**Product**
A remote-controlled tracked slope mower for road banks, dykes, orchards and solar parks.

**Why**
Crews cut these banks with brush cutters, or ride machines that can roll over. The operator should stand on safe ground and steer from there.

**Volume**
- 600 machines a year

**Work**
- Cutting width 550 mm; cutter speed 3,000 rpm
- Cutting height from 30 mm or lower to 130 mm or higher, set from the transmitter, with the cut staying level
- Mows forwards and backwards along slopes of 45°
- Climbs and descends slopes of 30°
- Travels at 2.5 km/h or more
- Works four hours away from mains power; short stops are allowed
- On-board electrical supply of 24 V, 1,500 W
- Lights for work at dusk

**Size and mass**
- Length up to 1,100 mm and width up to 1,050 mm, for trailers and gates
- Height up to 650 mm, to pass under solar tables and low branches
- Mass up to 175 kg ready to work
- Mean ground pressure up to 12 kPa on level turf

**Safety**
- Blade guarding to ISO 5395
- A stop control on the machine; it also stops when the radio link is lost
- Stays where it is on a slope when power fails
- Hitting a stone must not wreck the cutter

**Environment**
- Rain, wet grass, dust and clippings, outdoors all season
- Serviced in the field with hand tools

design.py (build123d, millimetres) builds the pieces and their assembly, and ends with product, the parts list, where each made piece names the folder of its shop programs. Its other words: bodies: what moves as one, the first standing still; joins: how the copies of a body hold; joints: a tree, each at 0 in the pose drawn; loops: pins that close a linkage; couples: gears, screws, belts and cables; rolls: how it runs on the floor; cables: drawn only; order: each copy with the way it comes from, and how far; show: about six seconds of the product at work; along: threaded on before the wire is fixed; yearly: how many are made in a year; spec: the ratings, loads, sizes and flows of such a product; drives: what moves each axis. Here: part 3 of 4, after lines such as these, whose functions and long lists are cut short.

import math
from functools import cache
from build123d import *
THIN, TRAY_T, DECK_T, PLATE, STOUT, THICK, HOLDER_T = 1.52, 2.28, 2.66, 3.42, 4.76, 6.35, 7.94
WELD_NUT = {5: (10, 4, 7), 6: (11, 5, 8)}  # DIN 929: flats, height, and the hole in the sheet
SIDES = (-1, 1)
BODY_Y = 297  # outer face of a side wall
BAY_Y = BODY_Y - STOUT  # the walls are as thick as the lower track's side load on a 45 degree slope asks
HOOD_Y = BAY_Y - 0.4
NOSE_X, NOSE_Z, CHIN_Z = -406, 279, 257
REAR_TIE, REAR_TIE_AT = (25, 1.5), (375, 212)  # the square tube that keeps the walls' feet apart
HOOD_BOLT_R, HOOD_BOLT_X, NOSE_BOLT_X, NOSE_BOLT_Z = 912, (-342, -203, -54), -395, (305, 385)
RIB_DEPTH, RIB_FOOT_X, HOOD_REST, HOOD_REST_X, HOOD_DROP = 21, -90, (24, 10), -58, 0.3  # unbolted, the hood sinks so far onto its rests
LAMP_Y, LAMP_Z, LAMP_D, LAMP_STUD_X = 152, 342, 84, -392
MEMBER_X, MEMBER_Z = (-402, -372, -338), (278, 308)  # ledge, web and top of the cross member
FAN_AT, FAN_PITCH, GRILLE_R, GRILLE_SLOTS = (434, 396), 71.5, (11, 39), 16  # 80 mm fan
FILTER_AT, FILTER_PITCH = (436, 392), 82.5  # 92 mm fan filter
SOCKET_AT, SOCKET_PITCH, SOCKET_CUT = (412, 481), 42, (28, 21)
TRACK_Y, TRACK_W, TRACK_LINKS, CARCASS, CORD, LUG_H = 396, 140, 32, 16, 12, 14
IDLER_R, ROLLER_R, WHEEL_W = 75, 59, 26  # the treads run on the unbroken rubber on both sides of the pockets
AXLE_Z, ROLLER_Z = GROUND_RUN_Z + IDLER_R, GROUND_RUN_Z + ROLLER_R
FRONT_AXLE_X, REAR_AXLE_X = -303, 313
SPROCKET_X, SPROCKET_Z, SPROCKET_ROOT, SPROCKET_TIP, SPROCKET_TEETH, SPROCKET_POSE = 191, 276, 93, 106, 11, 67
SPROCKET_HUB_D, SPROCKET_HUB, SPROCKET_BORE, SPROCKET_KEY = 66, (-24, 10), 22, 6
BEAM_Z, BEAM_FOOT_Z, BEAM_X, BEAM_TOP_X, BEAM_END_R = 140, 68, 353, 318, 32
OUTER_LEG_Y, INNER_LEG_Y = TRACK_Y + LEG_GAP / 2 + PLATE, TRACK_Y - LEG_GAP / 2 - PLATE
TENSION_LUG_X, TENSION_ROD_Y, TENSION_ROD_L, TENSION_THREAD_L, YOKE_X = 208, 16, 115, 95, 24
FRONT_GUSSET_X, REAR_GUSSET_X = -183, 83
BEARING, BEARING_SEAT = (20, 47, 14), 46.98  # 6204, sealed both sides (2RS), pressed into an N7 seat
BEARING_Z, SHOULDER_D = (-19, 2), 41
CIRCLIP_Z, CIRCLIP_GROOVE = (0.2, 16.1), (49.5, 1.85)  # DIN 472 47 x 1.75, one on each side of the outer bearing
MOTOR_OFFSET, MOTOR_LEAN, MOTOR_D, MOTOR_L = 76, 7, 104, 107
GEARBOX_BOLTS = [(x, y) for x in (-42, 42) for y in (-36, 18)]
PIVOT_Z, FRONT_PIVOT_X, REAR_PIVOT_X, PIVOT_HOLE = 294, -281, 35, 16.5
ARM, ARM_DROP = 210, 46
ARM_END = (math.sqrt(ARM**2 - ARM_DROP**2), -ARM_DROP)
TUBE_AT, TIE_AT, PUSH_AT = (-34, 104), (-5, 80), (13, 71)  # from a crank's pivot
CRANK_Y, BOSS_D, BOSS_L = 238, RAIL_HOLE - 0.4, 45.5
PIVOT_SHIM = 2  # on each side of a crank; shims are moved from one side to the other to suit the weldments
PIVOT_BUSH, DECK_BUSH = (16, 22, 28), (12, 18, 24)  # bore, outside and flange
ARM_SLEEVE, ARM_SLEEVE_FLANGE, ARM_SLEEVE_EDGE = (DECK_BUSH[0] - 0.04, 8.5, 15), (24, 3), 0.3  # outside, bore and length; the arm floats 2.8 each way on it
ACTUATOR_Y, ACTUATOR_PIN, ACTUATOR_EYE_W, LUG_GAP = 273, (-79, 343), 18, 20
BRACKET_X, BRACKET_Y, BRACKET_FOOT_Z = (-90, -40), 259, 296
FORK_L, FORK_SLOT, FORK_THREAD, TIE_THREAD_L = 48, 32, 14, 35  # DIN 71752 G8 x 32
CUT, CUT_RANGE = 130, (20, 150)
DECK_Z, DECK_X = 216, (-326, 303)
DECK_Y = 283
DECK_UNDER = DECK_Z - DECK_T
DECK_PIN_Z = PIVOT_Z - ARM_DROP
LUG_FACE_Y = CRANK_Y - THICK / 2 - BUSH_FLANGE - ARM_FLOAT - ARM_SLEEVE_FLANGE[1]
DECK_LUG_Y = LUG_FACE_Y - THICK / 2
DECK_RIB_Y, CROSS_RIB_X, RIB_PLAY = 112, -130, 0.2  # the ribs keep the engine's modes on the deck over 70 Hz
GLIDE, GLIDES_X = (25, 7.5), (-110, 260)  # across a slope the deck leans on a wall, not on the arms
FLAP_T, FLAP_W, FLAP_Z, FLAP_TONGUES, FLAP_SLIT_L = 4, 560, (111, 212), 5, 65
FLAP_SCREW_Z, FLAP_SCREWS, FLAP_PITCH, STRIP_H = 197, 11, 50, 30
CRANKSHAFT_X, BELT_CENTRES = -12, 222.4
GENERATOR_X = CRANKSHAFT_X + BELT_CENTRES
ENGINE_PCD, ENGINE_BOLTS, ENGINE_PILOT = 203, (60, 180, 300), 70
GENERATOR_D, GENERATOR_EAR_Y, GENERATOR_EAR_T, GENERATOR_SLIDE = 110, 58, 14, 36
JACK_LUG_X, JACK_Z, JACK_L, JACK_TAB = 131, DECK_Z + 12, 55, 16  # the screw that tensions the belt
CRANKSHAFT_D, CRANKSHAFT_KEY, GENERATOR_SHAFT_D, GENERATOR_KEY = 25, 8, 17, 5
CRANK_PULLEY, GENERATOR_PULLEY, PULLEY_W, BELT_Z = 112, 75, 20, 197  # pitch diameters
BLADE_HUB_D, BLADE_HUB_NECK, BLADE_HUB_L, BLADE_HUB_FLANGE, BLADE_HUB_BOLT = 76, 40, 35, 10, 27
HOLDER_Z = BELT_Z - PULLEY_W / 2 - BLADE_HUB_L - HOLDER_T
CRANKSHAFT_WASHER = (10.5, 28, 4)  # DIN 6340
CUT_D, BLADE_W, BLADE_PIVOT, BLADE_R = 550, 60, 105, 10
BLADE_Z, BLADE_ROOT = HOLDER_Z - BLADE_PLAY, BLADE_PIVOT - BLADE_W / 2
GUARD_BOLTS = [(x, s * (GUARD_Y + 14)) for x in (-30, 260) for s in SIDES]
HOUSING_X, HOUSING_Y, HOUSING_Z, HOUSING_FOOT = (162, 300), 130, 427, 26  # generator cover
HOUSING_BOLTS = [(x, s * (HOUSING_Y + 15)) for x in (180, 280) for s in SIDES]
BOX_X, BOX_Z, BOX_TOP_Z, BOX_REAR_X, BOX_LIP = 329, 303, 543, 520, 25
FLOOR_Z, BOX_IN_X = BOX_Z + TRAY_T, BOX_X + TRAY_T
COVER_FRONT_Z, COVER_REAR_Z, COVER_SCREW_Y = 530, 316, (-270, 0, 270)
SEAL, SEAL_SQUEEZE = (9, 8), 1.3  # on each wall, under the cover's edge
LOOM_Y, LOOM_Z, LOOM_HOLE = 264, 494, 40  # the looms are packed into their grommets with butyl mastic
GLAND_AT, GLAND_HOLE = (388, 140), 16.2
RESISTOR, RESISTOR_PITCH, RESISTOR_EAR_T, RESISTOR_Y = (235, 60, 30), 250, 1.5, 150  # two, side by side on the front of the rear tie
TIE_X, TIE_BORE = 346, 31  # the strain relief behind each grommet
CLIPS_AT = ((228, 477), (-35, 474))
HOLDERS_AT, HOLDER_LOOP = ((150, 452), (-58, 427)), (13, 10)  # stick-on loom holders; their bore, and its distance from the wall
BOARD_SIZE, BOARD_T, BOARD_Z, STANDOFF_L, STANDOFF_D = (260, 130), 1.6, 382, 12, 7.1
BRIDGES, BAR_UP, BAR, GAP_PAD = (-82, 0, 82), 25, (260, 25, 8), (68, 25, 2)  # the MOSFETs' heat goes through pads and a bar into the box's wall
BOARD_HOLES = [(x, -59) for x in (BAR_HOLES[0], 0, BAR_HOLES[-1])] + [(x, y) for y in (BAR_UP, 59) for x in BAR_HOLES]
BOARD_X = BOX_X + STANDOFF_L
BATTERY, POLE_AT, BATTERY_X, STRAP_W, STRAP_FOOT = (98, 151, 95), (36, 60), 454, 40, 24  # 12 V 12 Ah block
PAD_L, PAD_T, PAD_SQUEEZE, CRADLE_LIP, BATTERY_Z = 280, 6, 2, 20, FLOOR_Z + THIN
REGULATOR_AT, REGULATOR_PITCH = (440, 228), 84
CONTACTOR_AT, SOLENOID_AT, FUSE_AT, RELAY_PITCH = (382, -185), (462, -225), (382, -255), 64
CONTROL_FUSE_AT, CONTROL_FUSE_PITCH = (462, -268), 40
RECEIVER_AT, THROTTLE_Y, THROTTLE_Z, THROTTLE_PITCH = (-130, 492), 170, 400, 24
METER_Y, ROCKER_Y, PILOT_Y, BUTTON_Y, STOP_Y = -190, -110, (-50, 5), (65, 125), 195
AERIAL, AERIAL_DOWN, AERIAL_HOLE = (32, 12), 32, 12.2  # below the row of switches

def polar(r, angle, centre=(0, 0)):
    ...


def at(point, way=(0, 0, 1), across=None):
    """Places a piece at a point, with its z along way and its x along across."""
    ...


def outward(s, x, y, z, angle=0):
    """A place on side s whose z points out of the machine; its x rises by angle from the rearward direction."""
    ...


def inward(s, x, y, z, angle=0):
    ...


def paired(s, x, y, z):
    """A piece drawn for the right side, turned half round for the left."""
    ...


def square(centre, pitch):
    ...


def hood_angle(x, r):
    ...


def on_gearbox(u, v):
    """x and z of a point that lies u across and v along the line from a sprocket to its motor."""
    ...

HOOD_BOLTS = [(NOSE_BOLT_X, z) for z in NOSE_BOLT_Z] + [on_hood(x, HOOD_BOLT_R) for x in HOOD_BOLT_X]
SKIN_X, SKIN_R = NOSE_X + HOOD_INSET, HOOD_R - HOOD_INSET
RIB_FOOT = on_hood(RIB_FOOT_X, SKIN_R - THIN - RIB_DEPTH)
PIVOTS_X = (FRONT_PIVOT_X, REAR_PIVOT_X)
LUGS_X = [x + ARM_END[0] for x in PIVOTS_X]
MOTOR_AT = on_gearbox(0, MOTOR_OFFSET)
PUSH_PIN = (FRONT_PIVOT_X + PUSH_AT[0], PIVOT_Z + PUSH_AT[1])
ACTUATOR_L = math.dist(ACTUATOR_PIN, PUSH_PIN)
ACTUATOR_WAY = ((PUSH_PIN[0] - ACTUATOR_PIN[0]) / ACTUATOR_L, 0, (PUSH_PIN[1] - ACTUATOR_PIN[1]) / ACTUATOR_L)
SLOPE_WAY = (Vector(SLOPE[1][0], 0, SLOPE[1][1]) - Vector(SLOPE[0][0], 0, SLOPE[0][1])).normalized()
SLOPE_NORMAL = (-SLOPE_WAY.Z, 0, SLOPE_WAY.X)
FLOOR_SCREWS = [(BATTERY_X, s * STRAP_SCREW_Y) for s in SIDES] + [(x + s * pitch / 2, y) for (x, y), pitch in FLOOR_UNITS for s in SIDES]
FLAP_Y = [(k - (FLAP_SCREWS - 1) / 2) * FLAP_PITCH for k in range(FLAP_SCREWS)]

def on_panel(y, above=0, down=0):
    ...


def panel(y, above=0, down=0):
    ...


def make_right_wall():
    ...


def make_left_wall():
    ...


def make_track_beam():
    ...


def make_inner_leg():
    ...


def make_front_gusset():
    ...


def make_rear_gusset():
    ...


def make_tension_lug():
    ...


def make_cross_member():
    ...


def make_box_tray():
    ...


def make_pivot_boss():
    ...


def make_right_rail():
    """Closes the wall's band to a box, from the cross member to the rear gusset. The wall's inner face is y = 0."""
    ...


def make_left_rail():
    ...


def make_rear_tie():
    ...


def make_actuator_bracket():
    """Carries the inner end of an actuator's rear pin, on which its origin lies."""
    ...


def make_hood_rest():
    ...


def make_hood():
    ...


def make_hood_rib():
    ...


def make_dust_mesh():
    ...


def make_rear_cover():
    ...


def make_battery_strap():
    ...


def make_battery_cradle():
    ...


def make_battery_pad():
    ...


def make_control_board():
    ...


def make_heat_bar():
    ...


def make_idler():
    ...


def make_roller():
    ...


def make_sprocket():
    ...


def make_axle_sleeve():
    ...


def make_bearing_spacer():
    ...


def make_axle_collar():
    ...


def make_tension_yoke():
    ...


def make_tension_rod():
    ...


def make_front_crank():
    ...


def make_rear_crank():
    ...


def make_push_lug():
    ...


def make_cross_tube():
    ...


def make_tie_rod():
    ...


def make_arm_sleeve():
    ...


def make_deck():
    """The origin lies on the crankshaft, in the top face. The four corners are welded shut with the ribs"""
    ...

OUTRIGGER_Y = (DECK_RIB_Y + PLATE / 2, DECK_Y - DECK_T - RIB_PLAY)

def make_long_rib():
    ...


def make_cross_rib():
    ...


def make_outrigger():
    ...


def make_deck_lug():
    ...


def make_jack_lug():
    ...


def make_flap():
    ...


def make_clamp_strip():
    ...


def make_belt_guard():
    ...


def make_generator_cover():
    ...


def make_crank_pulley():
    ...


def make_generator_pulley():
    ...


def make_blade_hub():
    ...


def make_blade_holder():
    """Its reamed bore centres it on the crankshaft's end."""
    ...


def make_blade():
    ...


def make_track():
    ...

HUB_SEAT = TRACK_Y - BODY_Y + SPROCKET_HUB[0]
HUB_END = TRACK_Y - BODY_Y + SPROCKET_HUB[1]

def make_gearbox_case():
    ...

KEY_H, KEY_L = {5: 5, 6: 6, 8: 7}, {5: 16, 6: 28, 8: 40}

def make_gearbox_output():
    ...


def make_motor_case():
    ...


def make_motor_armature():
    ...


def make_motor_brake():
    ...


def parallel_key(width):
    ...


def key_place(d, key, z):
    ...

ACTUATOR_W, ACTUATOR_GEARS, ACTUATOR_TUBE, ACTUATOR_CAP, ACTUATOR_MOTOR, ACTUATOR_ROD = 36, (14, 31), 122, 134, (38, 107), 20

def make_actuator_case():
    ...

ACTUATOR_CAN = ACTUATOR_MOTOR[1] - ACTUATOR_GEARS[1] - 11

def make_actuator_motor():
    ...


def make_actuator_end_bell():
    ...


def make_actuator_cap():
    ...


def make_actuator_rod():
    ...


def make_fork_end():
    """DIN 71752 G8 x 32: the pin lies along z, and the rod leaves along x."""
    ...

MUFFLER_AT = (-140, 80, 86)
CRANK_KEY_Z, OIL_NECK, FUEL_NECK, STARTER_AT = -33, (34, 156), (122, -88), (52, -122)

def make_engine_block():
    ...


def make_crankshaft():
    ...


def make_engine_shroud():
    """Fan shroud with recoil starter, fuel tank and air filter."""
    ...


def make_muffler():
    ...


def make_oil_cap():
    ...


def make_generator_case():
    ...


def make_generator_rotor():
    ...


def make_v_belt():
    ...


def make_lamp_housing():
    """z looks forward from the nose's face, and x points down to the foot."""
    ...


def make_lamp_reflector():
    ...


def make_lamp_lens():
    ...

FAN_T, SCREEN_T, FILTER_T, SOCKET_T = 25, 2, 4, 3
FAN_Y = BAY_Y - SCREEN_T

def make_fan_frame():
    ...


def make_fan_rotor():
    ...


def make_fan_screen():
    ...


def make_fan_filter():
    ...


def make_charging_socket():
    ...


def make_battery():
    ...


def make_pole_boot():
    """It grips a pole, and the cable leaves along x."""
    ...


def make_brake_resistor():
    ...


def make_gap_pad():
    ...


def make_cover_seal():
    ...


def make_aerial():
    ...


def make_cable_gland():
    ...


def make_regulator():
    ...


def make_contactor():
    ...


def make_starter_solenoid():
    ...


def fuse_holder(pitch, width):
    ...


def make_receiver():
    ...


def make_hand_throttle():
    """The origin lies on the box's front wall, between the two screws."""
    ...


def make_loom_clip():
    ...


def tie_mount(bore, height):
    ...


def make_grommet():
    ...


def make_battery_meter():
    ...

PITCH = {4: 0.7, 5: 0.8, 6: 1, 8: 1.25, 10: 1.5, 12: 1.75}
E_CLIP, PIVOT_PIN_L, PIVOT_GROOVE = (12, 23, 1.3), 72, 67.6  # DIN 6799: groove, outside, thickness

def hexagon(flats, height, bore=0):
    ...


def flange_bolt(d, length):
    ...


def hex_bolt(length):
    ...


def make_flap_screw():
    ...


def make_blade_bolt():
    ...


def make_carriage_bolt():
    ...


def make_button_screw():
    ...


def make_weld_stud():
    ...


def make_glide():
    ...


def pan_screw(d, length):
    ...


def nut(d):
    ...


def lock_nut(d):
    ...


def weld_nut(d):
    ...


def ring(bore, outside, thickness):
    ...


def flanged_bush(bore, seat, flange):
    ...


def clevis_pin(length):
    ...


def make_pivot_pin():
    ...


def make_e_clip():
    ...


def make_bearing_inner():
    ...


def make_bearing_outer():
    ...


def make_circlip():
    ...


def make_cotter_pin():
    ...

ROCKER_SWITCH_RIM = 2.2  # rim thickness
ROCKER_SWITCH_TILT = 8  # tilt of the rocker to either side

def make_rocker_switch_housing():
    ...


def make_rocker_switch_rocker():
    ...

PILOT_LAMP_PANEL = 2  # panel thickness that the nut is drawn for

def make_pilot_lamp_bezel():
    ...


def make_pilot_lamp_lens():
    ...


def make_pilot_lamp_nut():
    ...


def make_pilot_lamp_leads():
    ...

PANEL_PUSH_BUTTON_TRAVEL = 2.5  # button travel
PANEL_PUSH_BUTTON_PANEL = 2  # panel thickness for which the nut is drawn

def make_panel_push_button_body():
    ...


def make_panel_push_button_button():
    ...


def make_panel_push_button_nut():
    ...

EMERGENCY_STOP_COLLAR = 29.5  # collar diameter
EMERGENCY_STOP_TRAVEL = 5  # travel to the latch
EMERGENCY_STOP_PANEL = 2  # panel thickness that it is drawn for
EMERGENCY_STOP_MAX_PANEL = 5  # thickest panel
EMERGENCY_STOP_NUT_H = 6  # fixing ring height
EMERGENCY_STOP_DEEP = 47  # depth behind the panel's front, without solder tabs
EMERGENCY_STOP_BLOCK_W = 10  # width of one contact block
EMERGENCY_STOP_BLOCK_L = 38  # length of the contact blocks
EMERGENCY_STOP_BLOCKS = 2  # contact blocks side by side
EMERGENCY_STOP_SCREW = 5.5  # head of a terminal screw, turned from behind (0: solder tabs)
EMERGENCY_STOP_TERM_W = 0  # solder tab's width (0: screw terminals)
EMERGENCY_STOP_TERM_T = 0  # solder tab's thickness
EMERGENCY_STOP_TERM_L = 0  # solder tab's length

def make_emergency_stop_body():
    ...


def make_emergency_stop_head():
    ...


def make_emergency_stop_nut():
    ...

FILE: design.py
def make_emergency_stop_contacts():
    top = -EMERGENCY_STOP_MAX_PANEL - EMERGENCY_STOP_NUT_H - 2
    with BuildPart() as contacts:
        with Locations((0, 0, top - 3)):
            Box(EMERGENCY_STOP_COLLAR, EMERGENCY_STOP_COLLAR, 6)  # coupling on the body's end
        fillet(contacts.edges().filter_by(Axis.Z), 2)
        with Locations((0, 0, (top - 6 - EMERGENCY_STOP_DEEP) / 2)):
            with GridLocations(EMERGENCY_STOP_BLOCK_W, 0, EMERGENCY_STOP_BLOCKS, 1):
                Box(EMERGENCY_STOP_BLOCK_W - 0.3, EMERGENCY_STOP_BLOCK_L, EMERGENCY_STOP_DEEP + top - 6)
        if EMERGENCY_STOP_SCREW:
            with GridLocations(EMERGENCY_STOP_BLOCK_W, EMERGENCY_STOP_BLOCK_L, EMERGENCY_STOP_BLOCKS, 2):
                with Locations((0, 0, 8 - EMERGENCY_STOP_DEEP)):
                    Box(4.5, 12, 4.5, mode=Mode.SUBTRACT)  # the wire goes in at the block's end
            with GridLocations(EMERGENCY_STOP_BLOCK_W, EMERGENCY_STOP_BLOCK_L - 10, EMERGENCY_STOP_BLOCKS, 2):
                with Locations((0, 0, -EMERGENCY_STOP_DEEP)):
                    Cylinder(EMERGENCY_STOP_SCREW / 2 + 0.5, 6, mode=Mode.SUBTRACT)
                with Locations((0, 0, 2.2 - EMERGENCY_STOP_DEEP)):
                    Cylinder(EMERGENCY_STOP_SCREW / 2, 2.4)  # terminal screw, sunk
                with Locations((0, 0, 1 - EMERGENCY_STOP_DEEP)):
                    Box(EMERGENCY_STOP_SCREW, 1, 1.6, mode=Mode.SUBTRACT)
        else:
            with Locations((0, 0, -EMERGENCY_STOP_DEEP - EMERGENCY_STOP_TERM_L / 2)):
                with GridLocations(EMERGENCY_STOP_BLOCK_W, EMERGENCY_STOP_BLOCK_L - 1.6 * EMERGENCY_STOP_TERM_W, EMERGENCY_STOP_BLOCKS, 2):
                    Box(EMERGENCY_STOP_TERM_W, EMERGENCY_STOP_TERM_T, EMERGENCY_STOP_TERM_L)
    return contacts.part


# ---------------------------------------------------------------- assembly
WHEELS = [(s, x, z) for s in SIDES for x, z in ((FRONT_AXLE_X, AXLE_Z), (0, ROLLER_Z), (REAR_AXLE_X, AXLE_Z))]
TENSIONERS = [(s, x, e) for s in SIDES for x, e in ((FRONT_AXLE_X, 1), (REAR_AXLE_X, -1))]  # side, axle, and the way to the lug
PIVOTS = [(s, x) for s in SIDES for x in PIVOTS_X]
SPROCKET_ANGLE = {-1: SPROCKET_POSE, 1: SPROCKET_POSE - 360 / SPROCKET_TEETH}
FLAPS = [(DECK_X[0], -1), (DECK_X[1], 1)]
CRANK_OUT, CRANK_IN = CRANK_Y + THICK / 2, CRANK_Y - THICK / 2
ROD_Y, PUSH_LUG_Y = OUTER_LEG_Y + TENSION_ROD_Y, [ACTUATOR_Y + k * (LUG_GAP + STOUT) / 2 for k in SIDES]
SLEEVE_END_Y = LUG_FACE_Y + ARM_SLEEVE_FLANGE[1] + ARM_SLEEVE[2]
RESISTOR_X = REAR_TIE_AT[0] - REAR_TIE[0] / 2
RESISTOR_STUDS = [(s * RESISTOR_Y + e * RESISTOR_PITCH / 2, REAR_TIE_AT[1]) for s in SIDES for e in SIDES]
TIE_Z, TIES = PIVOT_Z + TIE_AT[1], [(s, x + TIE_AT[0], e) for s in SIDES for x, e in zip(PIVOTS_X, (1, -1))]
FORK_PIN_L, EYE_PIN_L, WASHER_T, SHIM_T = 22, 45, {5: 1, 6: 1.6, 8: 1.6, 10: 2, 12: 2.5, 16: 3}, 1
SMALL_PINS = [(s, x, CRANK_Y - 8 + FORK_PIN_L - 3.5, TIE_Z) for s, x, _ in TIES] + [(s, ACTUATOR_PIN[0], BODY_Y - EYE_PIN_L + 3.5, ACTUATOR_PIN[1]) for s in SIDES]
ENGINE, GENERATOR = Location((CRANKSHAFT_X, 0, DECK_Z)), Location((GENERATOR_X, 0, DECK_Z))
ABOVE, BELOW, FORWARD, REARWARD, LEFT, RIGHT = (0, 0, 1), (0, 0, -1), (-1, 0, 0), (1, 0, 0), (0, -1, 0), (0, 1, 0)
POLES = [(BATTERY_X + e * POLE_AT[0], s * (BATTERY[1] / 2 + POLE_AT[1])) for e, s in ((-1, -1), (1, -1), (1, 1), (-1, 1))]  # plus, the link's two ends, minus


def gearmotor(s):
    return outward(s, SPROCKET_X, BODY_Y, SPROCKET_Z, MOTOR_LEAN + 90 + 90 * s)


def output_shaft(s, z=0):
    return outward(s, SPROCKET_X, BODY_Y + z, SPROCKET_Z, SPROCKET_ANGLE[s])


def actuator(s):
    return at((ACTUATOR_PIN[0], s * ACTUATOR_Y, ACTUATOR_PIN[1]), (ACTUATOR_WAY[2], 0, -ACTUATOR_WAY[0]), ACTUATOR_WAY)


def lamp(s, z=0):
    return at((SKIN_X - z, s * LAMP_Y, LAMP_Z), FORWARD, BELOW)


def on_flap(x, e, out, y=0):
    return at((x + e * out, y, FLAP_SCREW_Z), (e, 0, 0), (0, e, 0))


def under_deck(x, y, z=DECK_UNDER):
    return at((CRANKSHAFT_X + x, y, z), BELOW)


if __name__ == "__main__":
    beam, inner_leg, front_gusset, rear_gusset, tension_lug, boss = make_track_beam(), make_inner_leg(), make_front_gusset(), make_rear_gusset(), make_tension_lug(), make_pivot_boss()
    idler, roller, sprocket, track, rib = make_idler(), make_roller(), make_sprocket(), make_track(), make_hood_rib()
    sleeve, spacer, collar, yoke, tension_rod = make_axle_sleeve(), make_bearing_spacer(), make_axle_collar(), make_tension_yoke(), make_tension_rod()
    inner_ring, outer_ring, circlip = make_bearing_inner(), make_bearing_outer(), make_circlip()
    gearbox, output, motor, armature, brake = make_gearbox_case(), make_gearbox_output(), make_motor_case(), make_motor_armature(), make_motor_brake()
    front_crank, rear_crank, push_lug, tie_rod, fork, deck_lug = make_front_crank(), make_rear_crank(), make_push_lug(), make_tie_rod(), make_fork_end(), make_deck_lug()
    actuator_case, actuator_motor, actuator_cap, actuator_rod = make_actuator_case(), make_actuator_motor(), make_actuator_cap(), make_actuator_rod()
    flap, strip, blade, battery, grommet, loom_clip = make_flap(), make_clamp_strip(), make_blade(), make_battery(), make_grommet(), make_loom_clip()
    lamp_housing, reflector, lens = make_lamp_housing(), make_lamp_reflector(), make_lamp_lens()
    pilot_bezel, pilot_lens, pilot_nut, pilot_leads = make_pilot_lamp_bezel(), make_pilot_lamp_lens(), make_pilot_lamp_nut(), make_pilot_lamp_leads()
    button_body, button, button_nut = make_panel_push_button_body(), make_panel_push_button_button(), make_panel_push_button_nut()
    bolt_m6, hood_bolt, bolt_m8, axle_bolt = flange_bolt(6, 12), flange_bolt(6, 16), flange_bolt(8, 20), flange_bolt(12, 110)
    hub_bolt, crankshaft_bolt, blade_bolt, weld_m5, weld_m6 = flange_bolt(10, 20), flange_bolt(10, 25), make_blade_bolt(), weld_nut(5), weld_nut(6)
    gearbox_bolt, flap_screw, deck_bolt, carriage_bolt, weld_stud = hex_bolt(16), make_flap_screw(), flange_bolt(8, 40), make_carriage_bolt(), make_weld_stud()
    bracket, hood_rest, long_rib, outrigger, arm_sleeve, glide = make_actuator_bracket(), make_hood_rest(), make_long_rib(), make_outrigger(), make_arm_sleeve(), make_glide()
    end_bell, gap_pad, pole_boot, cover_seal, resistor = make_actuator_end_bell(), make_gap_pad(), make_pole_boot(), make_cover_seal(), make_brake_resistor()
    pivot_shim, arm_washer, washer_m5 = ring(16.1, 22, PIVOT_SHIM), ring(8.4, 24, 2), ring(5.3, 10, 1)
    screw_m4, filter_screw, fan_screw, cover_screw, screw_m5, floor_screw = pan_screw(4, 8), pan_screw(4, 10), pan_screw(4, 40), pan_screw(5, 10), pan_screw(5, 12), pan_screw(5, 14)
    nut_m8, nut_m10, lock_m4, lock_m5, lock_m6, lock_m12 = nut(8), nut(10), lock_nut(4), lock_nut(5), lock_nut(6), lock_nut(12)
    washer_m6, washer_m10, washer_m12, washer_m16, hub_washer = ring(6.4, 12, 1.6), ring(10.5, 20, 2), ring(13, 24, 2.5), ring(17, 30, 3), ring(13, 37, 3)
    pivot_bush, deck_bush, eye_spacer, standoff = flanged_bush(*PIVOT_BUSH), flanged_bush(*DECK_BUSH), ring(8.2, 14, 9), ring(4, STANDOFF_D, STANDOFF_L)
    pivot_pin, fork_pin, eye_pin, rod_bolt, lock_m8 = make_pivot_pin(), clevis_pin(FORK_PIN_L), clevis_pin(EYE_PIN_L), hex_bolt(40), lock_nut(8)
    e_clip, split_pin, sprocket_key, washer_m8 = make_e_clip(), make_cotter_pin(), parallel_key(SPROCKET_KEY), ring(8.4, 16, 1.6)
    fork_shim, loom_holder, loom_tie = ring(8.1, 14, SHIM_T), tie_mount(*HOLDER_LOOP), tie_mount(TIE_BORE, BAY_Y - LOOM_Y)

    assembly = Compound(children=[
        Location((0, -BODY_Y, PIVOT_Z)) * make_left_wall(),  # Left wall-1
        Location((0, BODY_Y, PIVOT_Z)) * make_right_wall(),  # Right wall-1
        Location((MEMBER_X[1], 0, MEMBER_Z[0])) * make_cross_member(),  # Cross member-1
        Location((BOX_X, 0, BOX_Z)) * make_box_tray(),  # Box tray-1
        *[at(point, way) * weld_m5 for point, way in (((BOX_IN_X, 0, COVER_FRONT_Z), REARWARD), *(((BOX_REAR_X - TRAY_T, y, COVER_REAR_Z), FORWARD) for y in COVER_SCREW_Y))],  # Cover weld nut
        Location((0, -BAY_Y, PIVOT_Z)) * make_left_rail(),  # Left rail-1
        Location((0, BAY_Y, PIVOT_Z)) * make_right_rail(),  # Right rail-1
        Location((REAR_TIE_AT[0], 0, REAR_TIE_AT[1])) * make_rear_tie(),  # Rear tie-1
        *[at((RESISTOR_X, y, z), FORWARD) * weld_stud for y, z in RESISTOR_STUDS],  # Resistor stud
        *[Location((ACTUATOR_PIN[0], s * (BRACKET_Y + STOUT / 2), ACTUATOR_PIN[1])) * bracket for s in SIDES],  # Actuator bracket
        *[paired(s, HOOD_REST_X, BAY_Y, RIB_FOOT[1] - HOOD_DROP) * hood_rest for s in SIDES],  # Hood rest
        *[inward(s, x, BAY_Y, PIVOT_Z) * boss for s, x in PIVOTS],  # Pivot boss
        *[paired(s, 0, TRACK_Y, BEAM_Z) * beam for s in SIDES],  # Track beam
        *[paired(s, 0, INNER_LEG_Y, BEAM_Z) * inner_leg for s in SIDES],  # Inner leg

        *[paired(s, FRONT_GUSSET_X, BODY_Y, BEAM_Z) * front_gusset for s in SIDES],  # Front gusset
        *[paired(s, REAR_GUSSET_X, BODY_Y, BEAM_Z) * rear_gusset for s in SIDES],  # Rear gusset
        *[paired(s, -e * TENSION_LUG_X, OUTER_LEG_Y, AXLE_Z) * tension_lug for s, x, e in TENSIONERS],  # Tension lug

        *[outward(s, x, TRACK_Y, AXLE_Z) * idler for s, x, e in TENSIONERS],  # Idler wheel
        *[outward(s, 0, TRACK_Y, ROLLER_Z) * roller for s in SIDES],  # Track roller
        *[outward(s, x, TRACK_Y + y, z) * inner_ring for s, x, z in WHEELS for y in BEARING_Z],  # Wheel bearing 2RS inner ring
        *[outward(s, x, TRACK_Y + y, z) * outer_ring for s, x, z in WHEELS for y in BEARING_Z],  # Wheel bearing 2RS outer ring
        *[outward(s, x, TRACK_Y + y + 0.05, z) * circlip for s, x, z in WHEELS for y in CIRCLIP_Z],  # Circlip
        *[outward(s, x, TRACK_Y, z) * sleeve for s, x, z in WHEELS],  # Axle sleeve
        *[outward(s, x, TRACK_Y + BEARING_Z[0] + BEARING[2], z) * spacer for s, x, z in WHEELS],  # Bearing spacer
        *[outward(s, x, TRACK_Y + BEARING_Z[1] + BEARING[2], z) * collar for s, x, z in WHEELS],  # Axle collar
        *[outward(s, x, OUTER_LEG_Y + (PLATE if x else 0), z) * axle_bolt for s, x, z in WHEELS],  # Axle bolt
        *[inward(s, x, INNER_LEG_Y, z) * washer_m12 for s, x, z in WHEELS],  # Axle washer
        *[inward(s, x, INNER_LEG_Y - WASHER_T[12], z) * lock_m12 for s, x, z in WHEELS],  # Axle lock nut
        *[outward(s, x, OUTER_LEG_Y, AXLE_Z, 90 - 90 * e) * yoke for s, x, e in TENSIONERS],  # Tension yoke
        *[at((x + e * (YOKE_X - PLATE), s * ROD_Y, AXLE_Z), (e, 0, 0)) * tension_rod for s, x, e in TENSIONERS],  # Tension rod
        *[at((e * (k * THICK / 2 - TENSION_LUG_X), s * ROD_Y, AXLE_Z), (k * e, 0, 0)) * washer_m10 for k in SIDES for s, x, e in TENSIONERS],  # Tension washer
        *[at((e * (k * (THICK / 2 + WASHER_T[10]) - TENSION_LUG_X), s * ROD_Y, AXLE_Z), (k * e, 0, 0), ABOVE) * nut_m10 for k in SIDES for s, x, e in TENSIONERS],  # Tension nut
        *[Location((0, s * TRACK_Y, AXLE_Z)) * track for s in SIDES],  # Rubber track

        *[gearmotor(s) * gearbox for s in SIDES],  # Gearbox case
        *[output_shaft(s) * output for s in SIDES],  # Gearbox output shaft
        *[outward(s, MOTOR_AT[0], BODY_Y, MOTOR_AT[1]) * motor for s in SIDES],  # Track motor stator
        *[outward(s, MOTOR_AT[0], BODY_Y, MOTOR_AT[1]) * armature for s in SIDES],  # Track motor rotor
        *[outward(s, MOTOR_AT[0], BODY_Y, MOTOR_AT[1]) * brake for s in SIDES],  # Track motor brake
        *[inward(s, x, BAY_Y, z) * gearbox_bolt for s in SIDES for x, z in (on_gearbox(*p) for p in GEARBOX_BOLTS)],  # Gearbox bolt, thread lock
        *[output_shaft(s) * key_place(SPROCKET_BORE, SPROCKET_KEY, (HUB_SEAT + HUB_END) / 2) * sprocket_key for s in SIDES],  # Sprocket key
        *[output_shaft(s, TRACK_Y - BODY_Y) * sprocket for s in SIDES],  # Sprocket
        *[output_shaft(s, HUB_END) * hub_washer for s in SIDES],  # Sprocket washer
        *[output_shaft(s, HUB_END + 3) * lock_m12 for s in SIDES],  # Sprocket lock nut

        Location((FRONT_PIVOT_X + TUBE_AT[0], 0, PIVOT_Z + TUBE_AT[1])) * make_cross_tube(),  # Cross tube-1
        *[Location((FRONT_PIVOT_X, s * CRANK_Y, PIVOT_Z)) * front_crank for s in SIDES],  # Front crank
        *[Location((REAR_PIVOT_X, s * CRANK_Y, PIVOT_Z)) * rear_crank for s in SIDES],  # Rear crank
        *[Location((FRONT_PIVOT_X + TUBE_AT[0], s * y, PIVOT_Z + TUBE_AT[1])) * push_lug for s in SIDES for y in PUSH_LUG_Y],  # Push lug
        *[outward(s, x, CRANK_OUT, PIVOT_Z) * pivot_bush for s, x in PIVOTS],  # Pivot bush
        *[inward(s, x + ARM_END[0], CRANK_IN, DECK_PIN_Z) * deck_bush for s, x in PIVOTS],  # Arm bush
        *[outward(s, x, BODY_Y, PIVOT_Z) * pivot_pin for s, x in PIVOTS],  # Pivot pin
        *[inward(s, x, y, PIVOT_Z) * pivot_shim for y in (BAY_Y - BOSS_L, CRANK_IN) for s, x in PIVOTS],  # Pivot shim
        *[inward(s, x, CRANK_IN - PIVOT_SHIM, PIVOT_Z) * washer_m16 for s, x in PIVOTS],  # Pivot washer
        *[inward(s, x, BODY_Y - PIVOT_GROOVE - 0.02, PIVOT_Z, -90) * e_clip for s, x in PIVOTS],  # Pivot clip
        *[at((FRONT_PIVOT_X + TIE_AT[0] + FORK_L - FORK_THREAD, s * CRANK_Y, TIE_Z), REARWARD) * tie_rod for s in SIDES],  # Tie rod
        *[outward(s, x, CRANK_Y, TIE_Z, 90 - 90 * e) * fork for s, x, e in TIES],  # Fork end
        *[at((x + e * FORK_L, s * CRANK_Y, TIE_Z), (e, 0, 0), ABOVE) * nut_m8 for s, x, e in TIES],  # Fork nut
        *[inward(s, x, CRANK_Y - 8, TIE_Z, 90) * fork_pin for s, x, e in TIES],  # Fork pin
        *[actuator(s) * actuator_case for s in SIDES],  # Lift actuator case
        *[actuator(s) * at((ACTUATOR_GEARS[1] + 7, 0, ACTUATOR_MOTOR[0]), (1, 0, 0)) * actuator_motor for s in SIDES],  # Lift actuator motor
        *[actuator(s) * at((ACTUATOR_GEARS[1] + 7 + ACTUATOR_CAN, 0, ACTUATOR_MOTOR[0]), (1, 0, 0)) * end_bell for s in SIDES],  # Lift actuator end bell
        *[actuator(s) * Location((ACTUATOR_TUBE, 0, 0)) * actuator_cap for s in SIDES],  # Lift actuator cap
        *[actuator(s) * Location((ACTUATOR_L, 0, 0)) * actuator_rod for s in SIDES],  # Lift actuator rod
        *[outward(s, PUSH_PIN[0], PUSH_LUG_Y[1] + STOUT / 2, PUSH_PIN[1], 90) * rod_bolt for s in SIDES],  # Actuator rod bolt
        *[outward(s, ACTUATOR_PIN[0], BODY_Y, ACTUATOR_PIN[1], 90) * eye_pin for s in SIDES],  # Actuator eye pin
        *[inward(s, ACTUATOR_PIN[0], BAY_Y - 0.6, ACTUATOR_PIN[1]) * eye_spacer for s in SIDES],  # Actuator eye spacer
        *[Location((x, s * y, z + 4)) * split_pin for s, x, y, z in SMALL_PINS],  # Split pin
        *[outward(s, x, CRANK_Y + 8, TIE_Z) * fork_shim for s, x, e in TIES],  # Fork pin washer
        *[inward(s, ACTUATOR_PIN[0], BRACKET_Y, ACTUATOR_PIN[1]) * washer_m8 for s in SIDES],  # Eye pin washer
        *[inward(s, PUSH_PIN[0], PUSH_LUG_Y[0] - STOUT / 2, PUSH_PIN[1]) * lock_m8 for s in SIDES],  # Actuator rod lock nut

        ENGINE * make_deck(),  # Deck-1
        *[Location((sum(DECK_X) / 2, s * DECK_RIB_Y, DECK_UNDER)) * long_rib for s in SIDES],  # Long rib
        at((CROSS_RIB_X, 0, DECK_UNDER), ABOVE, RIGHT) * make_cross_rib(),  # Cross rib-1
        *[at((x, s * sum(OUTRIGGER_Y) / 2, DECK_UNDER), ABOVE, RIGHT) * outrigger for s in SIDES for x in LUGS_X],  # Outrigger
        Location((JACK_LUG_X, 0, JACK_Z)) * make_jack_lug(),  # Jack lug-1
        *[Location((x + ARM_END[0], s * DECK_LUG_Y, DECK_PIN_Z)) * deck_lug for s, x in PIVOTS],  # Deck lug
        *[Location((CRANKSHAFT_X + x, y, DECK_Z)) * weld_m6 for x, y in GUARD_BOLTS],  # Guard weld nut
        *[at((x, y, DECK_UNDER), BELOW) * weld_m6 for x, y in HOUSING_BOLTS],  # Generator cover weld nut
        *[outward(s, x + ARM_END[0], LUG_FACE_Y, DECK_PIN_Z) * arm_sleeve for s, x in PIVOTS],  # Arm sleeve
        *[inward(s, x + ARM_END[0], LUG_FACE_Y - THICK, DECK_PIN_Z) * deck_bolt for s, x in PIVOTS],  # Deck bolt
        *[outward(s, x + ARM_END[0], SLEEVE_END_Y, DECK_PIN_Z) * arm_washer for s, x in PIVOTS],  # Arm washer
        *[outward(s, x + ARM_END[0], SLEEVE_END_Y + 2, DECK_PIN_Z) * lock_m8 for s, x in PIVOTS],  # Deck lock nut
        *[outward(s, x, DECK_Y, FLAP_SCREW_Z) * glide for s in SIDES for x in GLIDES_X],  # Deck glide
        *[inward(s, x, DECK_Y - DECK_T, FLAP_SCREW_Z) * lock_m6 for s in SIDES for x in GLIDES_X],  # Glide lock nut
        *[on_flap(x, e, 0) * flap for x, e in FLAPS],  # Flap
        *[on_flap(x, e, FLAP_T) * strip for x, e in FLAPS],  # Clamp strip
        *[on_flap(x, e, FLAP_T + PLATE, y) * washer_m6 for x, e in FLAPS for y in FLAP_Y],  # Flap washer
        *[on_flap(x, e, FLAP_T + PLATE + WASHER_T[6], y) * flap_screw for x, e in FLAPS for y in FLAP_Y],  # Flap screw
        *[at((x - e * DECK_T, y, FLAP_SCREW_Z), (-e, 0, 0)) * lock_m6 for x, e in FLAPS for y in FLAP_Y],  # Flap lock nut
        ENGINE * make_engine_block(),  # Engine block-1
        ENGINE * make_engine_shroud(),  # Engine shroud and tank-1
        ENGINE * make_crankshaft(),  # Engine crankshaft-1
        ENGINE * Location(MUFFLER_AT) * make_muffler(),  # Engine muffler-1
        ENGINE * Location((*OIL_NECK, 162)) * make_oil_cap(),  # Engine oil cap-1
        *[under_deck(*polar(ENGINE_PCD / 2, a)) * bolt_m8 for a in ENGINE_BOLTS],  # Engine bolt, thread lock
        GENERATOR * make_generator_case(),  # Generator case-1
        GENERATOR * make_generator_rotor(),  # Generator rotor-1
        *[under_deck(BELT_CENTRES, s * GENERATOR_EAR_Y) * carriage_bolt for s in SIDES],  # Generator bolt
        *[GENERATOR * Location((0, s * GENERATOR_EAR_Y, GENERATOR_EAR_T)) * washer_m8 for s in SIDES],  # Generator washer
        *[GENERATOR * Location((0, s * GENERATOR_EAR_Y, GENERATOR_EAR_T + WASHER_T[8])) * lock_m8 for s in SIDES],  # Generator lock nut
        at((GENERATOR_X - GENERATOR_D / 2 - JACK_L, 0, JACK_Z), FORWARD) * hex_bolt(JACK_L),  # Jack screw-1
        at((JACK_LUG_X - THICK / 2, 0, JACK_Z), FORWARD) * nut_m8,  # Jack nut-1
        ENGINE * key_place(CRANKSHAFT_D, CRANKSHAFT_KEY, CRANK_KEY_Z) * parallel_key(CRANKSHAFT_KEY),  # Crankshaft key-1
        GENERATOR * key_place(GENERATOR_SHAFT_D, GENERATOR_KEY, BELT_Z - DECK_Z) * parallel_key(GENERATOR_KEY),  # Generator key-1
        Location((CRANKSHAFT_X, 0, BELT_Z)) * make_crank_pulley(),  # Crank pulley-1
        Location((GENERATOR_X, 0, BELT_Z)) * make_generator_pulley(),  # Generator pulley-1
        under_deck(BELT_CENTRES, 0, BELT_Z - PULLEY_W / 2) * ring(6.4, 25, 1.5),  # Pulley washer-1
        under_deck(BELT_CENTRES, 0, BELT_Z - PULLEY_W / 2 - 1.5) * make_button_screw(),  # Pulley bolt, thread lock-1
        Location((CRANKSHAFT_X, 0, BELT_Z)) * make_v_belt(),  # V-belt-1
        Location((CRANKSHAFT_X, 0, DECK_UNDER)) * make_belt_guard(),  # Belt guard-1
        *[under_deck(x, y, DECK_UNDER - THIN) * bolt_m6 for x, y in GUARD_BOLTS],  # Guard bolt, thread lock
        Location((CRANKSHAFT_X, 0, HOLDER_Z + HOLDER_T)) * make_blade_hub(),  # Blade hub-1
        Location((CRANKSHAFT_X, 0, HOLDER_Z)) * make_blade_holder(),  # Blade holder-1
        *[under_deck(0, s * BLADE_HUB_BOLT, HOLDER_Z) * hub_bolt for s in SIDES],  # Holder bolt, thread lock
        under_deck(0, 0, HOLDER_Z) * ring(*CRANKSHAFT_WASHER),  # Crankshaft washer-1
        under_deck(0, 0, HOLDER_Z - CRANKSHAFT_WASHER[2]) * crankshaft_bolt,  # Crankshaft bolt, thread lock-1
        *[paired(s, CRANKSHAFT_X, 0, BLADE_Z) * blade for s in SIDES],  # Blade
        *[under_deck(s * BLADE_PIVOT, 0, HOLDER_Z) * blade_bolt for s in SIDES],  # Blade bolt
        *[Location((CRANKSHAFT_X + s * BLADE_PIVOT, 0, HOLDER_Z + HOLDER_T)) * lock_m12 for s in SIDES],  # Blade lock nut
        Location((HOUSING_X[0], 0, DECK_Z)) * make_generator_cover(),  # Generator cover-1
        *[Location((x, y, DECK_Z + THIN)) * bolt_m6 for x, y in HOUSING_BOLTS],  # Generator cover bolt, thread lock

        Location((SKIN_X, 0, NOSE_Z)) * make_hood(),  # Hood-1
        *[Location((SKIN_X, s * (HOOD_Y - PLATE / 2), NOSE_Z)) * rib for s in SIDES],  # Hood rib
        *[inward(s, x, HOOD_Y - PLATE, z, 90 if x == NOSE_BOLT_X else hood_angle(x, HOOD_BOLT_R) - 90) * weld_m6 for s in SIDES for x, z in HOOD_BOLTS],  # Hood weld nut
        Location((SKIN_X, 0, NOSE_Z)) * make_dust_mesh(),  # Dust mesh-1
        *[outward(s, x, BODY_Y, z) * hood_bolt for s in SIDES for x, z in HOOD_BOLTS],  # Hood bolt, thread lock
        *[lamp(s) * lamp_housing for s in SIDES],  # Headlight housing
        *[lamp(s, -12) * reflector for s in SIDES],  # Headlight reflector
        *[lamp(s, 3) * lens for s in SIDES],  # Headlight lens
        *[at((LAMP_STUD_X, s * LAMP_Y, MEMBER_Z[0]), BELOW, (0, 1, 0)) * lock_m6 for s in SIDES],  # Headlight lock nut

        *[at((BOX_X, y, BOARD_Z + z), REARWARD) * standoff for y, z in BOARD_HOLES],  # Board standoff
        at((BOX_IN_X, 0, BOARD_Z + BAR_UP), REARWARD) * make_heat_bar(),  # Heat bar-1
        *[at((BOX_IN_X + BAR[2], y, BOARD_Z + BAR_UP), REARWARD) * gap_pad for y in BRIDGES],  # Thermal pad
        at((BOARD_X, 0, BOARD_Z), REARWARD) * make_control_board(),  # Control board-1
        *[at((BOARD_X + BOARD_T, y, BOARD_Z + z), REARWARD) * screw_m4 for y, z in BOARD_HOLES],  # Board screw, thread lock
        at((BOX_IN_X, *RECEIVER_AT), REARWARD) * make_receiver(),  # Radio receiver-1
        *[at((RESISTOR_X, s * RESISTOR_Y, REAR_TIE_AT[1]), FORWARD) * resistor for s in SIDES],  # Brake resistor
        *[at((RESISTOR_X - RESISTOR_EAR_T, y, z), FORWARD) * washer_m5 for y, z in RESISTOR_STUDS],  # Resistor washer
        *[at((RESISTOR_X - RESISTOR_EAR_T - WASHER_T[5], y, z), FORWARD, ABOVE) * lock_m5 for y, z in RESISTOR_STUDS],  # Resistor lock nut
        at((*GLAND_AT, BOX_Z), BELOW) * make_cable_gland(),  # Cable gland-1
        Location((*GLAND_AT, FLOOR_Z)) * hexagon(22, 4.5, 16),  # Cable gland nut-1
        *[at((BOX_X, s * LOOM_Y, LOOM_Z), FORWARD) * grommet for s in SIDES],  # Loom grommet
        *[inward(s, TIE_X, BAY_Y, LOOM_Z) * loom_tie for s in SIDES],  # Loom tie
        *[inward(s, x, BAY_Y, z) * loom_holder for s in SIDES for x, z in HOLDERS_AT],  # Loom holder
        *[at((BOX_IN_X, y, z), REARWARD) * loom_clip for y, z in CLIPS_AT],  # Loom clip
        *[at((BOX_X, y, z), FORWARD) * screw_m5 for y, z in CLIPS_AT],  # Clip screw
        *[at((BOX_IN_X + 2, y, z), REARWARD) * lock_m5 for y, z in CLIPS_AT],  # Clip lock nut
        Location((BOX_X, THROTTLE_Y, THROTTLE_Z)) * make_hand_throttle(),  # Hand throttle-1
        *[at((BOX_IN_X, THROTTLE_Y, THROTTLE_Z + s * THROTTLE_PITCH / 2), REARWARD) * screw_m5 for s in SIDES],  # Throttle screw, thread lock
        Location((BATTERY_X, 0, FLOOR_Z)) * make_battery_cradle(),  # Battery cradle-1
        *[paired(s, BATTERY_X, BATTERY[1] / 2, BATTERY_Z) * battery for s in SIDES],  # Battery
        *[at((x, y, BATTERY_Z + BATTERY[2]), ABOVE, way) * pole_boot for (x, y), way in zip(POLES, (LEFT, RIGHT, LEFT))],  # Pole boot
        Location((BATTERY_X, 0, BATTERY_Z + BATTERY[2] - PAD_SQUEEZE)) * make_battery_pad(),  # Battery pad-1
        Location((BATTERY_X, 0, BATTERY_Z)) * make_battery_strap(),  # Battery strap-1
        Location((*REGULATOR_AT, FLOOR_Z)) * make_regulator(),  # Charge regulator-1
        Location((*CONTACTOR_AT, FLOOR_Z)) * make_contactor(),  # Main contactor-1
        Location((*SOLENOID_AT, FLOOR_Z)) * make_starter_solenoid(),  # Starter solenoid-1
        Location((*FUSE_AT, FLOOR_Z)) * fuse_holder(RELAY_PITCH, 24),  # Main fuse-1
        Location((*CONTROL_FUSE_AT, FLOOR_Z)) * fuse_holder(CONTROL_FUSE_PITCH, 16),  # Control fuse-1
        *[Location((x, y, FLOOR_Z + (2 * THIN if k < 2 else 3))) * floor_screw for k, (x, y) in enumerate(FLOOR_SCREWS)],  # Floor screw
        *[at((x, y, BOX_Z), BELOW) * lock_m5 for x, y in FLOOR_SCREWS],  # Floor lock nut
        inward(1, FAN_AT[0], BAY_Y, FAN_AT[1]) * make_fan_screen(),  # Fan screen-1
        inward(1, FAN_AT[0], FAN_Y, FAN_AT[1]) * make_fan_frame(),  # Fan frame-1
        inward(1, FAN_AT[0], FAN_Y, FAN_AT[1]) * make_fan_rotor(),  # Fan rotor-1
        *[outward(1, x, BODY_Y, z) * fan_screw for x, z in square(FAN_AT, FAN_PITCH)],  # Fan screw
        *[inward(1, x, FAN_Y - FAN_T, z) * lock_m4 for x, z in square(FAN_AT, FAN_PITCH)],  # Fan lock nut
        outward(-1, FILTER_AT[0], BODY_Y, FILTER_AT[1]) * make_fan_filter(),  # Vent filter-1
        *[outward(-1, x, BODY_Y + FILTER_T, z) * filter_screw for x, z in square(FILTER_AT, FILTER_PITCH)],  # Filter screw, thread lock
        outward(-1, SOCKET_AT[0], BODY_Y, SOCKET_AT[1]) * make_charging_socket(),  # Charging socket-1
        *[outward(-1, SOCKET_AT[0] + s * SOCKET_PITCH / 2, BODY_Y + SOCKET_T, SOCKET_AT[1]) * screw_m4 for s in SIDES],  # Socket screw, thread lock
        *[Location((BOX_X, s * (BAY_Y - SEAL[1] / 2), BOX_TOP_Z)) * cover_seal for s in SIDES],  # Cover seal
        Location((BOX_X, 0, BOX_TOP_Z)) * make_rear_cover(),  # Rear cover-1
        *[at(point, way) * cover_screw for point, way in (((BOX_X - THIN, 0, COVER_FRONT_Z), FORWARD), *(((BOX_REAR_X + THIN, y, COVER_REAR_Z), REARWARD) for y in COVER_SCREW_Y))],  # Cover screw, thread lock
        panel(0, down=AERIAL_DOWN) * make_aerial(),  # Aerial-1
        panel(0, -THIN - 3, AERIAL_DOWN) * hexagon(16, 3, 12),  # Aerial nut-1
        panel(METER_Y) * make_battery_meter(),  # Battery meter-1
        panel(ROCKER_Y) * make_rocker_switch_housing(),  # Power switch-1
        panel(ROCKER_Y) * make_rocker_switch_rocker(),  # Power switch rocker-1
        *[panel(y) * pilot_bezel for y in PILOT_Y],  # Pilot lamp
        *[panel(y) * pilot_lens for y in PILOT_Y],  # Pilot lamp lens
        *[panel(y) * pilot_leads for y in PILOT_Y],  # Pilot lamp leads
        *[panel(y, PILOT_LAMP_PANEL - THIN) * pilot_nut for y in PILOT_Y],  # Pilot lamp nut
        panel(BUTTON_Y[0]) * button_body,  # Light switch-1
        panel(BUTTON_Y[0]) * button,  # Light switch button-1
        panel(BUTTON_Y[0], PANEL_PUSH_BUTTON_PANEL - THIN) * button_nut,  # Light switch nut-1
        panel(BUTTON_Y[1]) * button_body,  # Start switch-1
        panel(BUTTON_Y[1]) * button,  # Start switch button-1
        panel(BUTTON_Y[1], PANEL_PUSH_BUTTON_PANEL - THIN) * button_nut,  # Start switch nut-1
        panel(STOP_Y) * make_emergency_stop_body(),  # Emergency stop-1
        panel(STOP_Y) * make_emergency_stop_head(),  # Emergency stop head-1
        panel(STOP_Y) * make_emergency_stop_contacts(),  # Emergency stop contacts-1
        panel(STOP_Y, EMERGENCY_STOP_PANEL - THIN) * make_emergency_stop_nut(),  # Emergency stop nut-1
    ])


# ---------------------------------------------------------------- product
RED, BLACK, GOLD, ZINC = "#b8121a paint", "black paint", "#c9a545 metal, yellow zinc", "zinc steel"
S235, S355, DC01, IRON, C45 = "mild steel S235", "structural steel S355", "steel DC01", "ductile iron", "steel C45"
GEARMOTOR = "geared DC motor 24 V 600 W, brushed, 2000 rpm, suppressed, with spur gearbox 26:1 and spring brake 6 N m"
ACTUATOR = "electric linear actuator 12 V, 2200 N, 6 mm/s, stroke 50, self-locking, with adjustable end switches"
PETROL_ENGINE = "petrol engine (four-stroke combustion motor) 224 cc, 4.5 kW at 3000 rpm, vertical shaft 25 x 70, 24 V electric start, exhaust outlet downward"
ALTERNATOR = "permanent-magnet generator 28 V 1500 W, three-phase, shaft 17 mm"
HEADLIGHT, FAN = "LED headlight 84 mm, 12 to 36 V 9 W, IP67, M6 stud", "axial fan 80 x 80 x 25, 24 V 2.4 W, 64 m3/h"
STOP = "emergency stop button 22 mm, 30 mm head, twist release, 2 NC"
ROCKER, PILOT = "rectangular rocker switch 31 x 25, cut-out 28.5 x 22, 1-pole, 16 A, sealed type IP65 with panel gasket", "panel indicator lamp 19 mm, LED, 24 V DC, red"
PUCK = "2.4 GHz puck aerial 32 x 12, M12 bulkhead stud, IP67, with coaxial lead"


def made(name, material, finish, **more):
    return {name: {"folder": name.lower().replace(" ", "_"), "material": material, "finish": finish, **more}}


def bought(name, material, finish, grams, *threads, **more):
    return {"bought": name, "material": material, "finish": finish, "grams": grams, **({"threads": list(threads)} if threads else {}), **more}


def thread(male, d, start, end, pitch=None):
    ends = [list(p) if isinstance(p, tuple) else [0, 0, p] for p in (start, end)]
    return {"male": male, "d": d, "pitch": pitch or PITCH[d], "from": ends[0], "to": ends[1]}


def flange_bolt_entry(d, length, grams):
    return bought(f"hex flange bolt M{d} x {length}, class 8.8, zinc plated, DIN 6921", "steel, class 8.8", GOLD, grams, thread(True, d, -min(2, length) if length < 50 else 36 - length, -length))


def weld_nut_entry(d, finish, grams):
    return bought(f"hexagon weld nut DIN 929 M{d}, unplated", "mild steel", finish, grams, thread(False, d, -0.4, WELD_NUT[d][1]))


def pin_entry(length, grams):
    return bought(f"clevis pin ISO2341 B 8 x {length}, 2 mm cross hole, zinc-plated", "free-cutting steel", ZINC, grams)


def push_button(name, action, finish):
    unit = f"panel push button 19 mm, {action}, flush, 5 A"
    return {name: bought(unit, "stainless steel 304", "stainless steel", 21.6, thread(True, 19, 0, -16, 1)), f"{name} button": bought(unit, "stainless steel 304", finish, 3.6),
            f"{name} nut": bought(unit, "nickel brass", "nickel", 4.2, thread(False, 19, -2, -5, 1))}


def key_entry(width, grams):
    return bought(f"parallel key DIN 6885 A {width} x {KEY_H[width]} x {KEY_L[width]}", "steel C45", "steel", grams)


def each(name, *numbers):
    """Copies of a piece by their numbers; a range counts as its members."""
    return [f"{name}-{n}" for item in numbers for n in (item if isinstance(item, range) else [item])]


def put(copies, way=None, travel=40, **more):
    return {"put": [copies] if isinstance(copies, str) else copies, **({"from": [round(v, 4) for v in way], "travel": travel} if way else {}), **more}


def group(name, *steps):
    return {"group": name, "steps": list(steps)}


def lift_angle(cut):
    return round(math.degrees(math.asin((cut - CUT - ARM_DROP) / ARM) + math.asin(ARM_DROP / ARM)), 1)


def stroke(cut):
    x, z = polar(math.hypot(*PUSH_AT), math.degrees(math.atan2(PUSH_AT[1], PUSH_AT[0])) + lift_angle(cut), (FRONT_PIVOT_X, PIVOT_Z))
    return round(math.dist((x, z), ACTUATOR_PIN) - ACTUATOR_L, 1)


def working(travel, cut, turns):
    side = {"track": round(math.degrees(travel / (SPROCKET_ROOT + CORD))), "roller": round(math.degrees(travel / (ROLLER_R + CORD))), "lift": stroke(cut)}
    return {"roll": travel, "blade": 360 * turns, "fan": 360 * turns, **{f"{hand} {axis}": value for hand in ("left", "right") for axis, value in side.items()}}


HANDS = ((1, -1, "left"), (2, 1, "right"))  # copy, side, word
WHEEL_NAMES = [f"{hand} {place}" for _, _, hand in HANDS for place in ("front idler", "roller", "rear idler")]
WHEEL_COPIES = ["Idler wheel-1", "Track roller-1", "Idler wheel-2", "Idler wheel-3", "Track roller-2", "Idler wheel-4"]
WALLS, RAILS = {1: "Left wall-1", 2: "Right wall-1"}, {1: "Left rail-1", 2: "Right rail-1"}
DECK_RIBS = [*each("Long rib", 1, 2), "Cross rib-1", *each("Outrigger", range(1, 5))]
STANDOFFS = range(1, len(BOARD_HOLES) + 1)
CRANKS = ["Front crank-1", "Rear crank-1", "Front crank-2", "Rear crank-2"]
ENGINE_PARTS = ["Engine block-1", "Engine shroud and tank-1", "Engine muffler-1", "Engine oil cap-1"]
Y_AXIS, INTO_PANEL = [0, 1, 0], [-v for v in SLOPE_NORMAL]

bodies = {
    "chassis": [],
    "front cranks": ["Cross tube-1", *each("Front crank", 1, 2), *each("Push lug", range(1, 5)), *each("Pivot bush", 1, 3), *each("Arm bush", 1, 3), *each("Actuator rod bolt", 1, 2), *each("Actuator rod lock nut", 1, 2)],
    "deck": ["Deck-1", *ENGINE_PARTS, "Generator case-1", "V-belt-1", "Belt guard-1", "Generator cover-1", *each("Flap", 1, 2), *each("Clamp strip", 1, 2), *each("Engine bolt, thread lock", 1, 2, 3),
             *DECK_RIBS, "Jack lug-1", "Jack screw-1", "Jack nut-1", *[c for name in ("Generator bolt", "Generator washer", "Generator lock nut") for c in each(name, 1, 2)],
             *[c for name in ("Deck lug", "Arm sleeve", "Deck bolt", "Arm washer", "Deck lock nut", "Deck glide", "Glide lock nut") for c in each(name, range(1, 5))],
             *[c for name in ("Guard weld nut", "Guard bolt, thread lock", "Generator cover weld nut", "Generator cover bolt, thread lock") for c in each(name, range(1, 5))],
             *[c for name in ("Flap washer", "Flap screw", "Flap lock nut") for c in each(name, range(1, 2 * FLAP_SCREWS + 1))]],
    "cutter": ["Engine crankshaft-1", "Crankshaft key-1", "Crank pulley-1", "Blade hub-1", "Blade holder-1", "Crankshaft washer-1", "Crankshaft bolt, thread lock-1",
               *[c for name in ("Holder bolt, thread lock", "Blade bolt", "Blade lock nut") for c in each(name, 1, 2)]],
    "first blade": ["Blade-1"], "second blade": ["Blade-2"],
    "generator rotor": ["Generator rotor-1", "Generator key-1", "Generator pulley-1", "Pulley washer-1", "Pulley bolt, thread lock-1"],
    "fan rotor": ["Fan rotor-1"],
    "power rocker": ["Power switch rocker-1"], "light button": ["Light switch button-1"], "start button": ["Start switch button-1"], "stop head": ["Emergency stop head-1"],
}
# The two lift slides move only together: the cross tube ties them, and one bridge feeds both
joints = [
    {"name": "front cranks", "type": "hinge", "on": "chassis", "moves": "front cranks", "at": [FRONT_PIVOT_X, 0, PIVOT_Z], "axis": [0, -1, 0]},
    {"name": "deck", "type": "hinge", "on": "front cranks", "moves": "deck", "at": [FRONT_PIVOT_X + ARM_END[0], 0, DECK_PIN_Z], "axis": Y_AXIS},
    {"name": "blade", "type": "hinge", "on": "deck", "moves": "cutter", "at": [CRANKSHAFT_X, 0, DECK_Z], "axis": [0, 0, -1]},
    *[{"name": name, "type": "hinge", "on": "cutter", "moves": name, "at": [CRANKSHAFT_X + s * BLADE_PIVOT, 0, BLADE_Z - STOUT / 2], "axis": [0, 0, 1], "slack": True} for s, name in zip(SIDES, ("first blade", "second blade"))],
    {"name": "generator", "type": "hinge", "on": "deck", "moves": "generator rotor", "at": [GENERATOR_X, 0, DECK_Z], "axis": [0, 0, -1]},
    {"name": "fan", "type": "hinge", "on": "chassis", "moves": "fan rotor", "at": [FAN_AT[0], FAN_Y - FAN_T / 2, FAN_AT[1]], "axis": Y_AXIS},
    {"name": "power", "type": "hinge", "on": "chassis", "moves": "power rocker", "at": list(on_panel(ROCKER_Y, ROCKER_SWITCH_RIM / 2)), "axis": list(-SLOPE_WAY), "range": [0, 2 * ROCKER_SWITCH_TILT], "holds_by": ["Power switch-1", "Power switch rocker-1"]},
    *[{"name": name, "type": "slide", "on": "chassis", "moves": body, "at": list(on_panel(y, 2)), "axis": INTO_PANEL, "range": [0, travel], "holds_by": [f"{unit}-1", bodies[body][0]]}
      for name, body, unit, y, travel in (("lights", "light button", "Light switch", BUTTON_Y[0], PANEL_PUSH_BUTTON_TRAVEL), ("start", "start button", "Start switch", BUTTON_Y[1], PANEL_PUSH_BUTTON_TRAVEL),
                                          ("stop", "stop head", "Emergency stop", STOP_Y, EMERGENCY_STOP_TRAVEL))],
]
couples = [{"follows": "generator", "drive": "blade", "between": ["Generator pulley-1", "Crank pulley-1"], "belt": "V-belt-1"}]
drives = [{"joint": "blade", "by": ["Engine block-1", "Engine crankshaft-1"], "rated": 13, "peak": 14, "speed": 18000}]
loops, joins = [], [["Dust mesh-1", "Hood-1", "glue"], ["Battery pad-1", "Battery strap-1", "glue"],
                    ["Radio receiver-1", "Box tray-1", "glue"],  # on double-sided foam tape
                    *[[f"{part}-{n}", f"{body}-{n}", "glue"] for part, body in (("Pilot lamp lens", "Pilot lamp"), ("Headlight lens", "Headlight housing")) for n in (1, 2)],  # sealed by their makers
                    *[[unit, "Rear cover-1", "snap"] for unit in ("Battery meter-1", "Power switch-1")], *[[c, "Box tray-1", "press"] for c in each("Board standoff", STANDOFFS)],
                    *[[f"Pole boot-{k}", f"Battery-{n}", "clamp"] for k, n in ((1, 1), (2, 1), (3, 2))]]
joins += [[c, WALLS[n], "glue"] for n in (1, 2) for c in (f"Cover seal-{n}", f"Loom tie-{n}", *each("Loom holder", 2 * n - 1, 2 * n))]  # by their own adhesive pads
joins += [[c, "Heat bar-1", "glue"] for c in each("Thermal pad", 1, 2, 3)]
# Weld nuts are projection welded and studs shot on; all other welds are MIG fillets, stitched on thin sheet.
joins += [[c, "Deck-1", "weld"] for c in (*DECK_RIBS, "Jack lug-1")] + [[c, "Rear tie-1", "weld"] for c in each("Resistor stud", range(1, 5))]
joins += [[c, f"Long rib-{n}", "weld"] for n in (1, 2) for c in ("Cross rib-1", *each("Outrigger", 2 * n - 1, 2 * n))]
joins += [[c, sheet, "weld"] for name, sheet in (("Cover", "Box tray-1"), ("Guard", "Deck-1"), ("Generator cover", "Deck-1")) for c in each(f"{name} weld nut", range(1, 5))]
joins += [[c, f"Hood rib-{n}", "weld"] for n in (1, 2) for c in each("Hood weld nut", range(5 * n - 4, 5 * n + 1))]
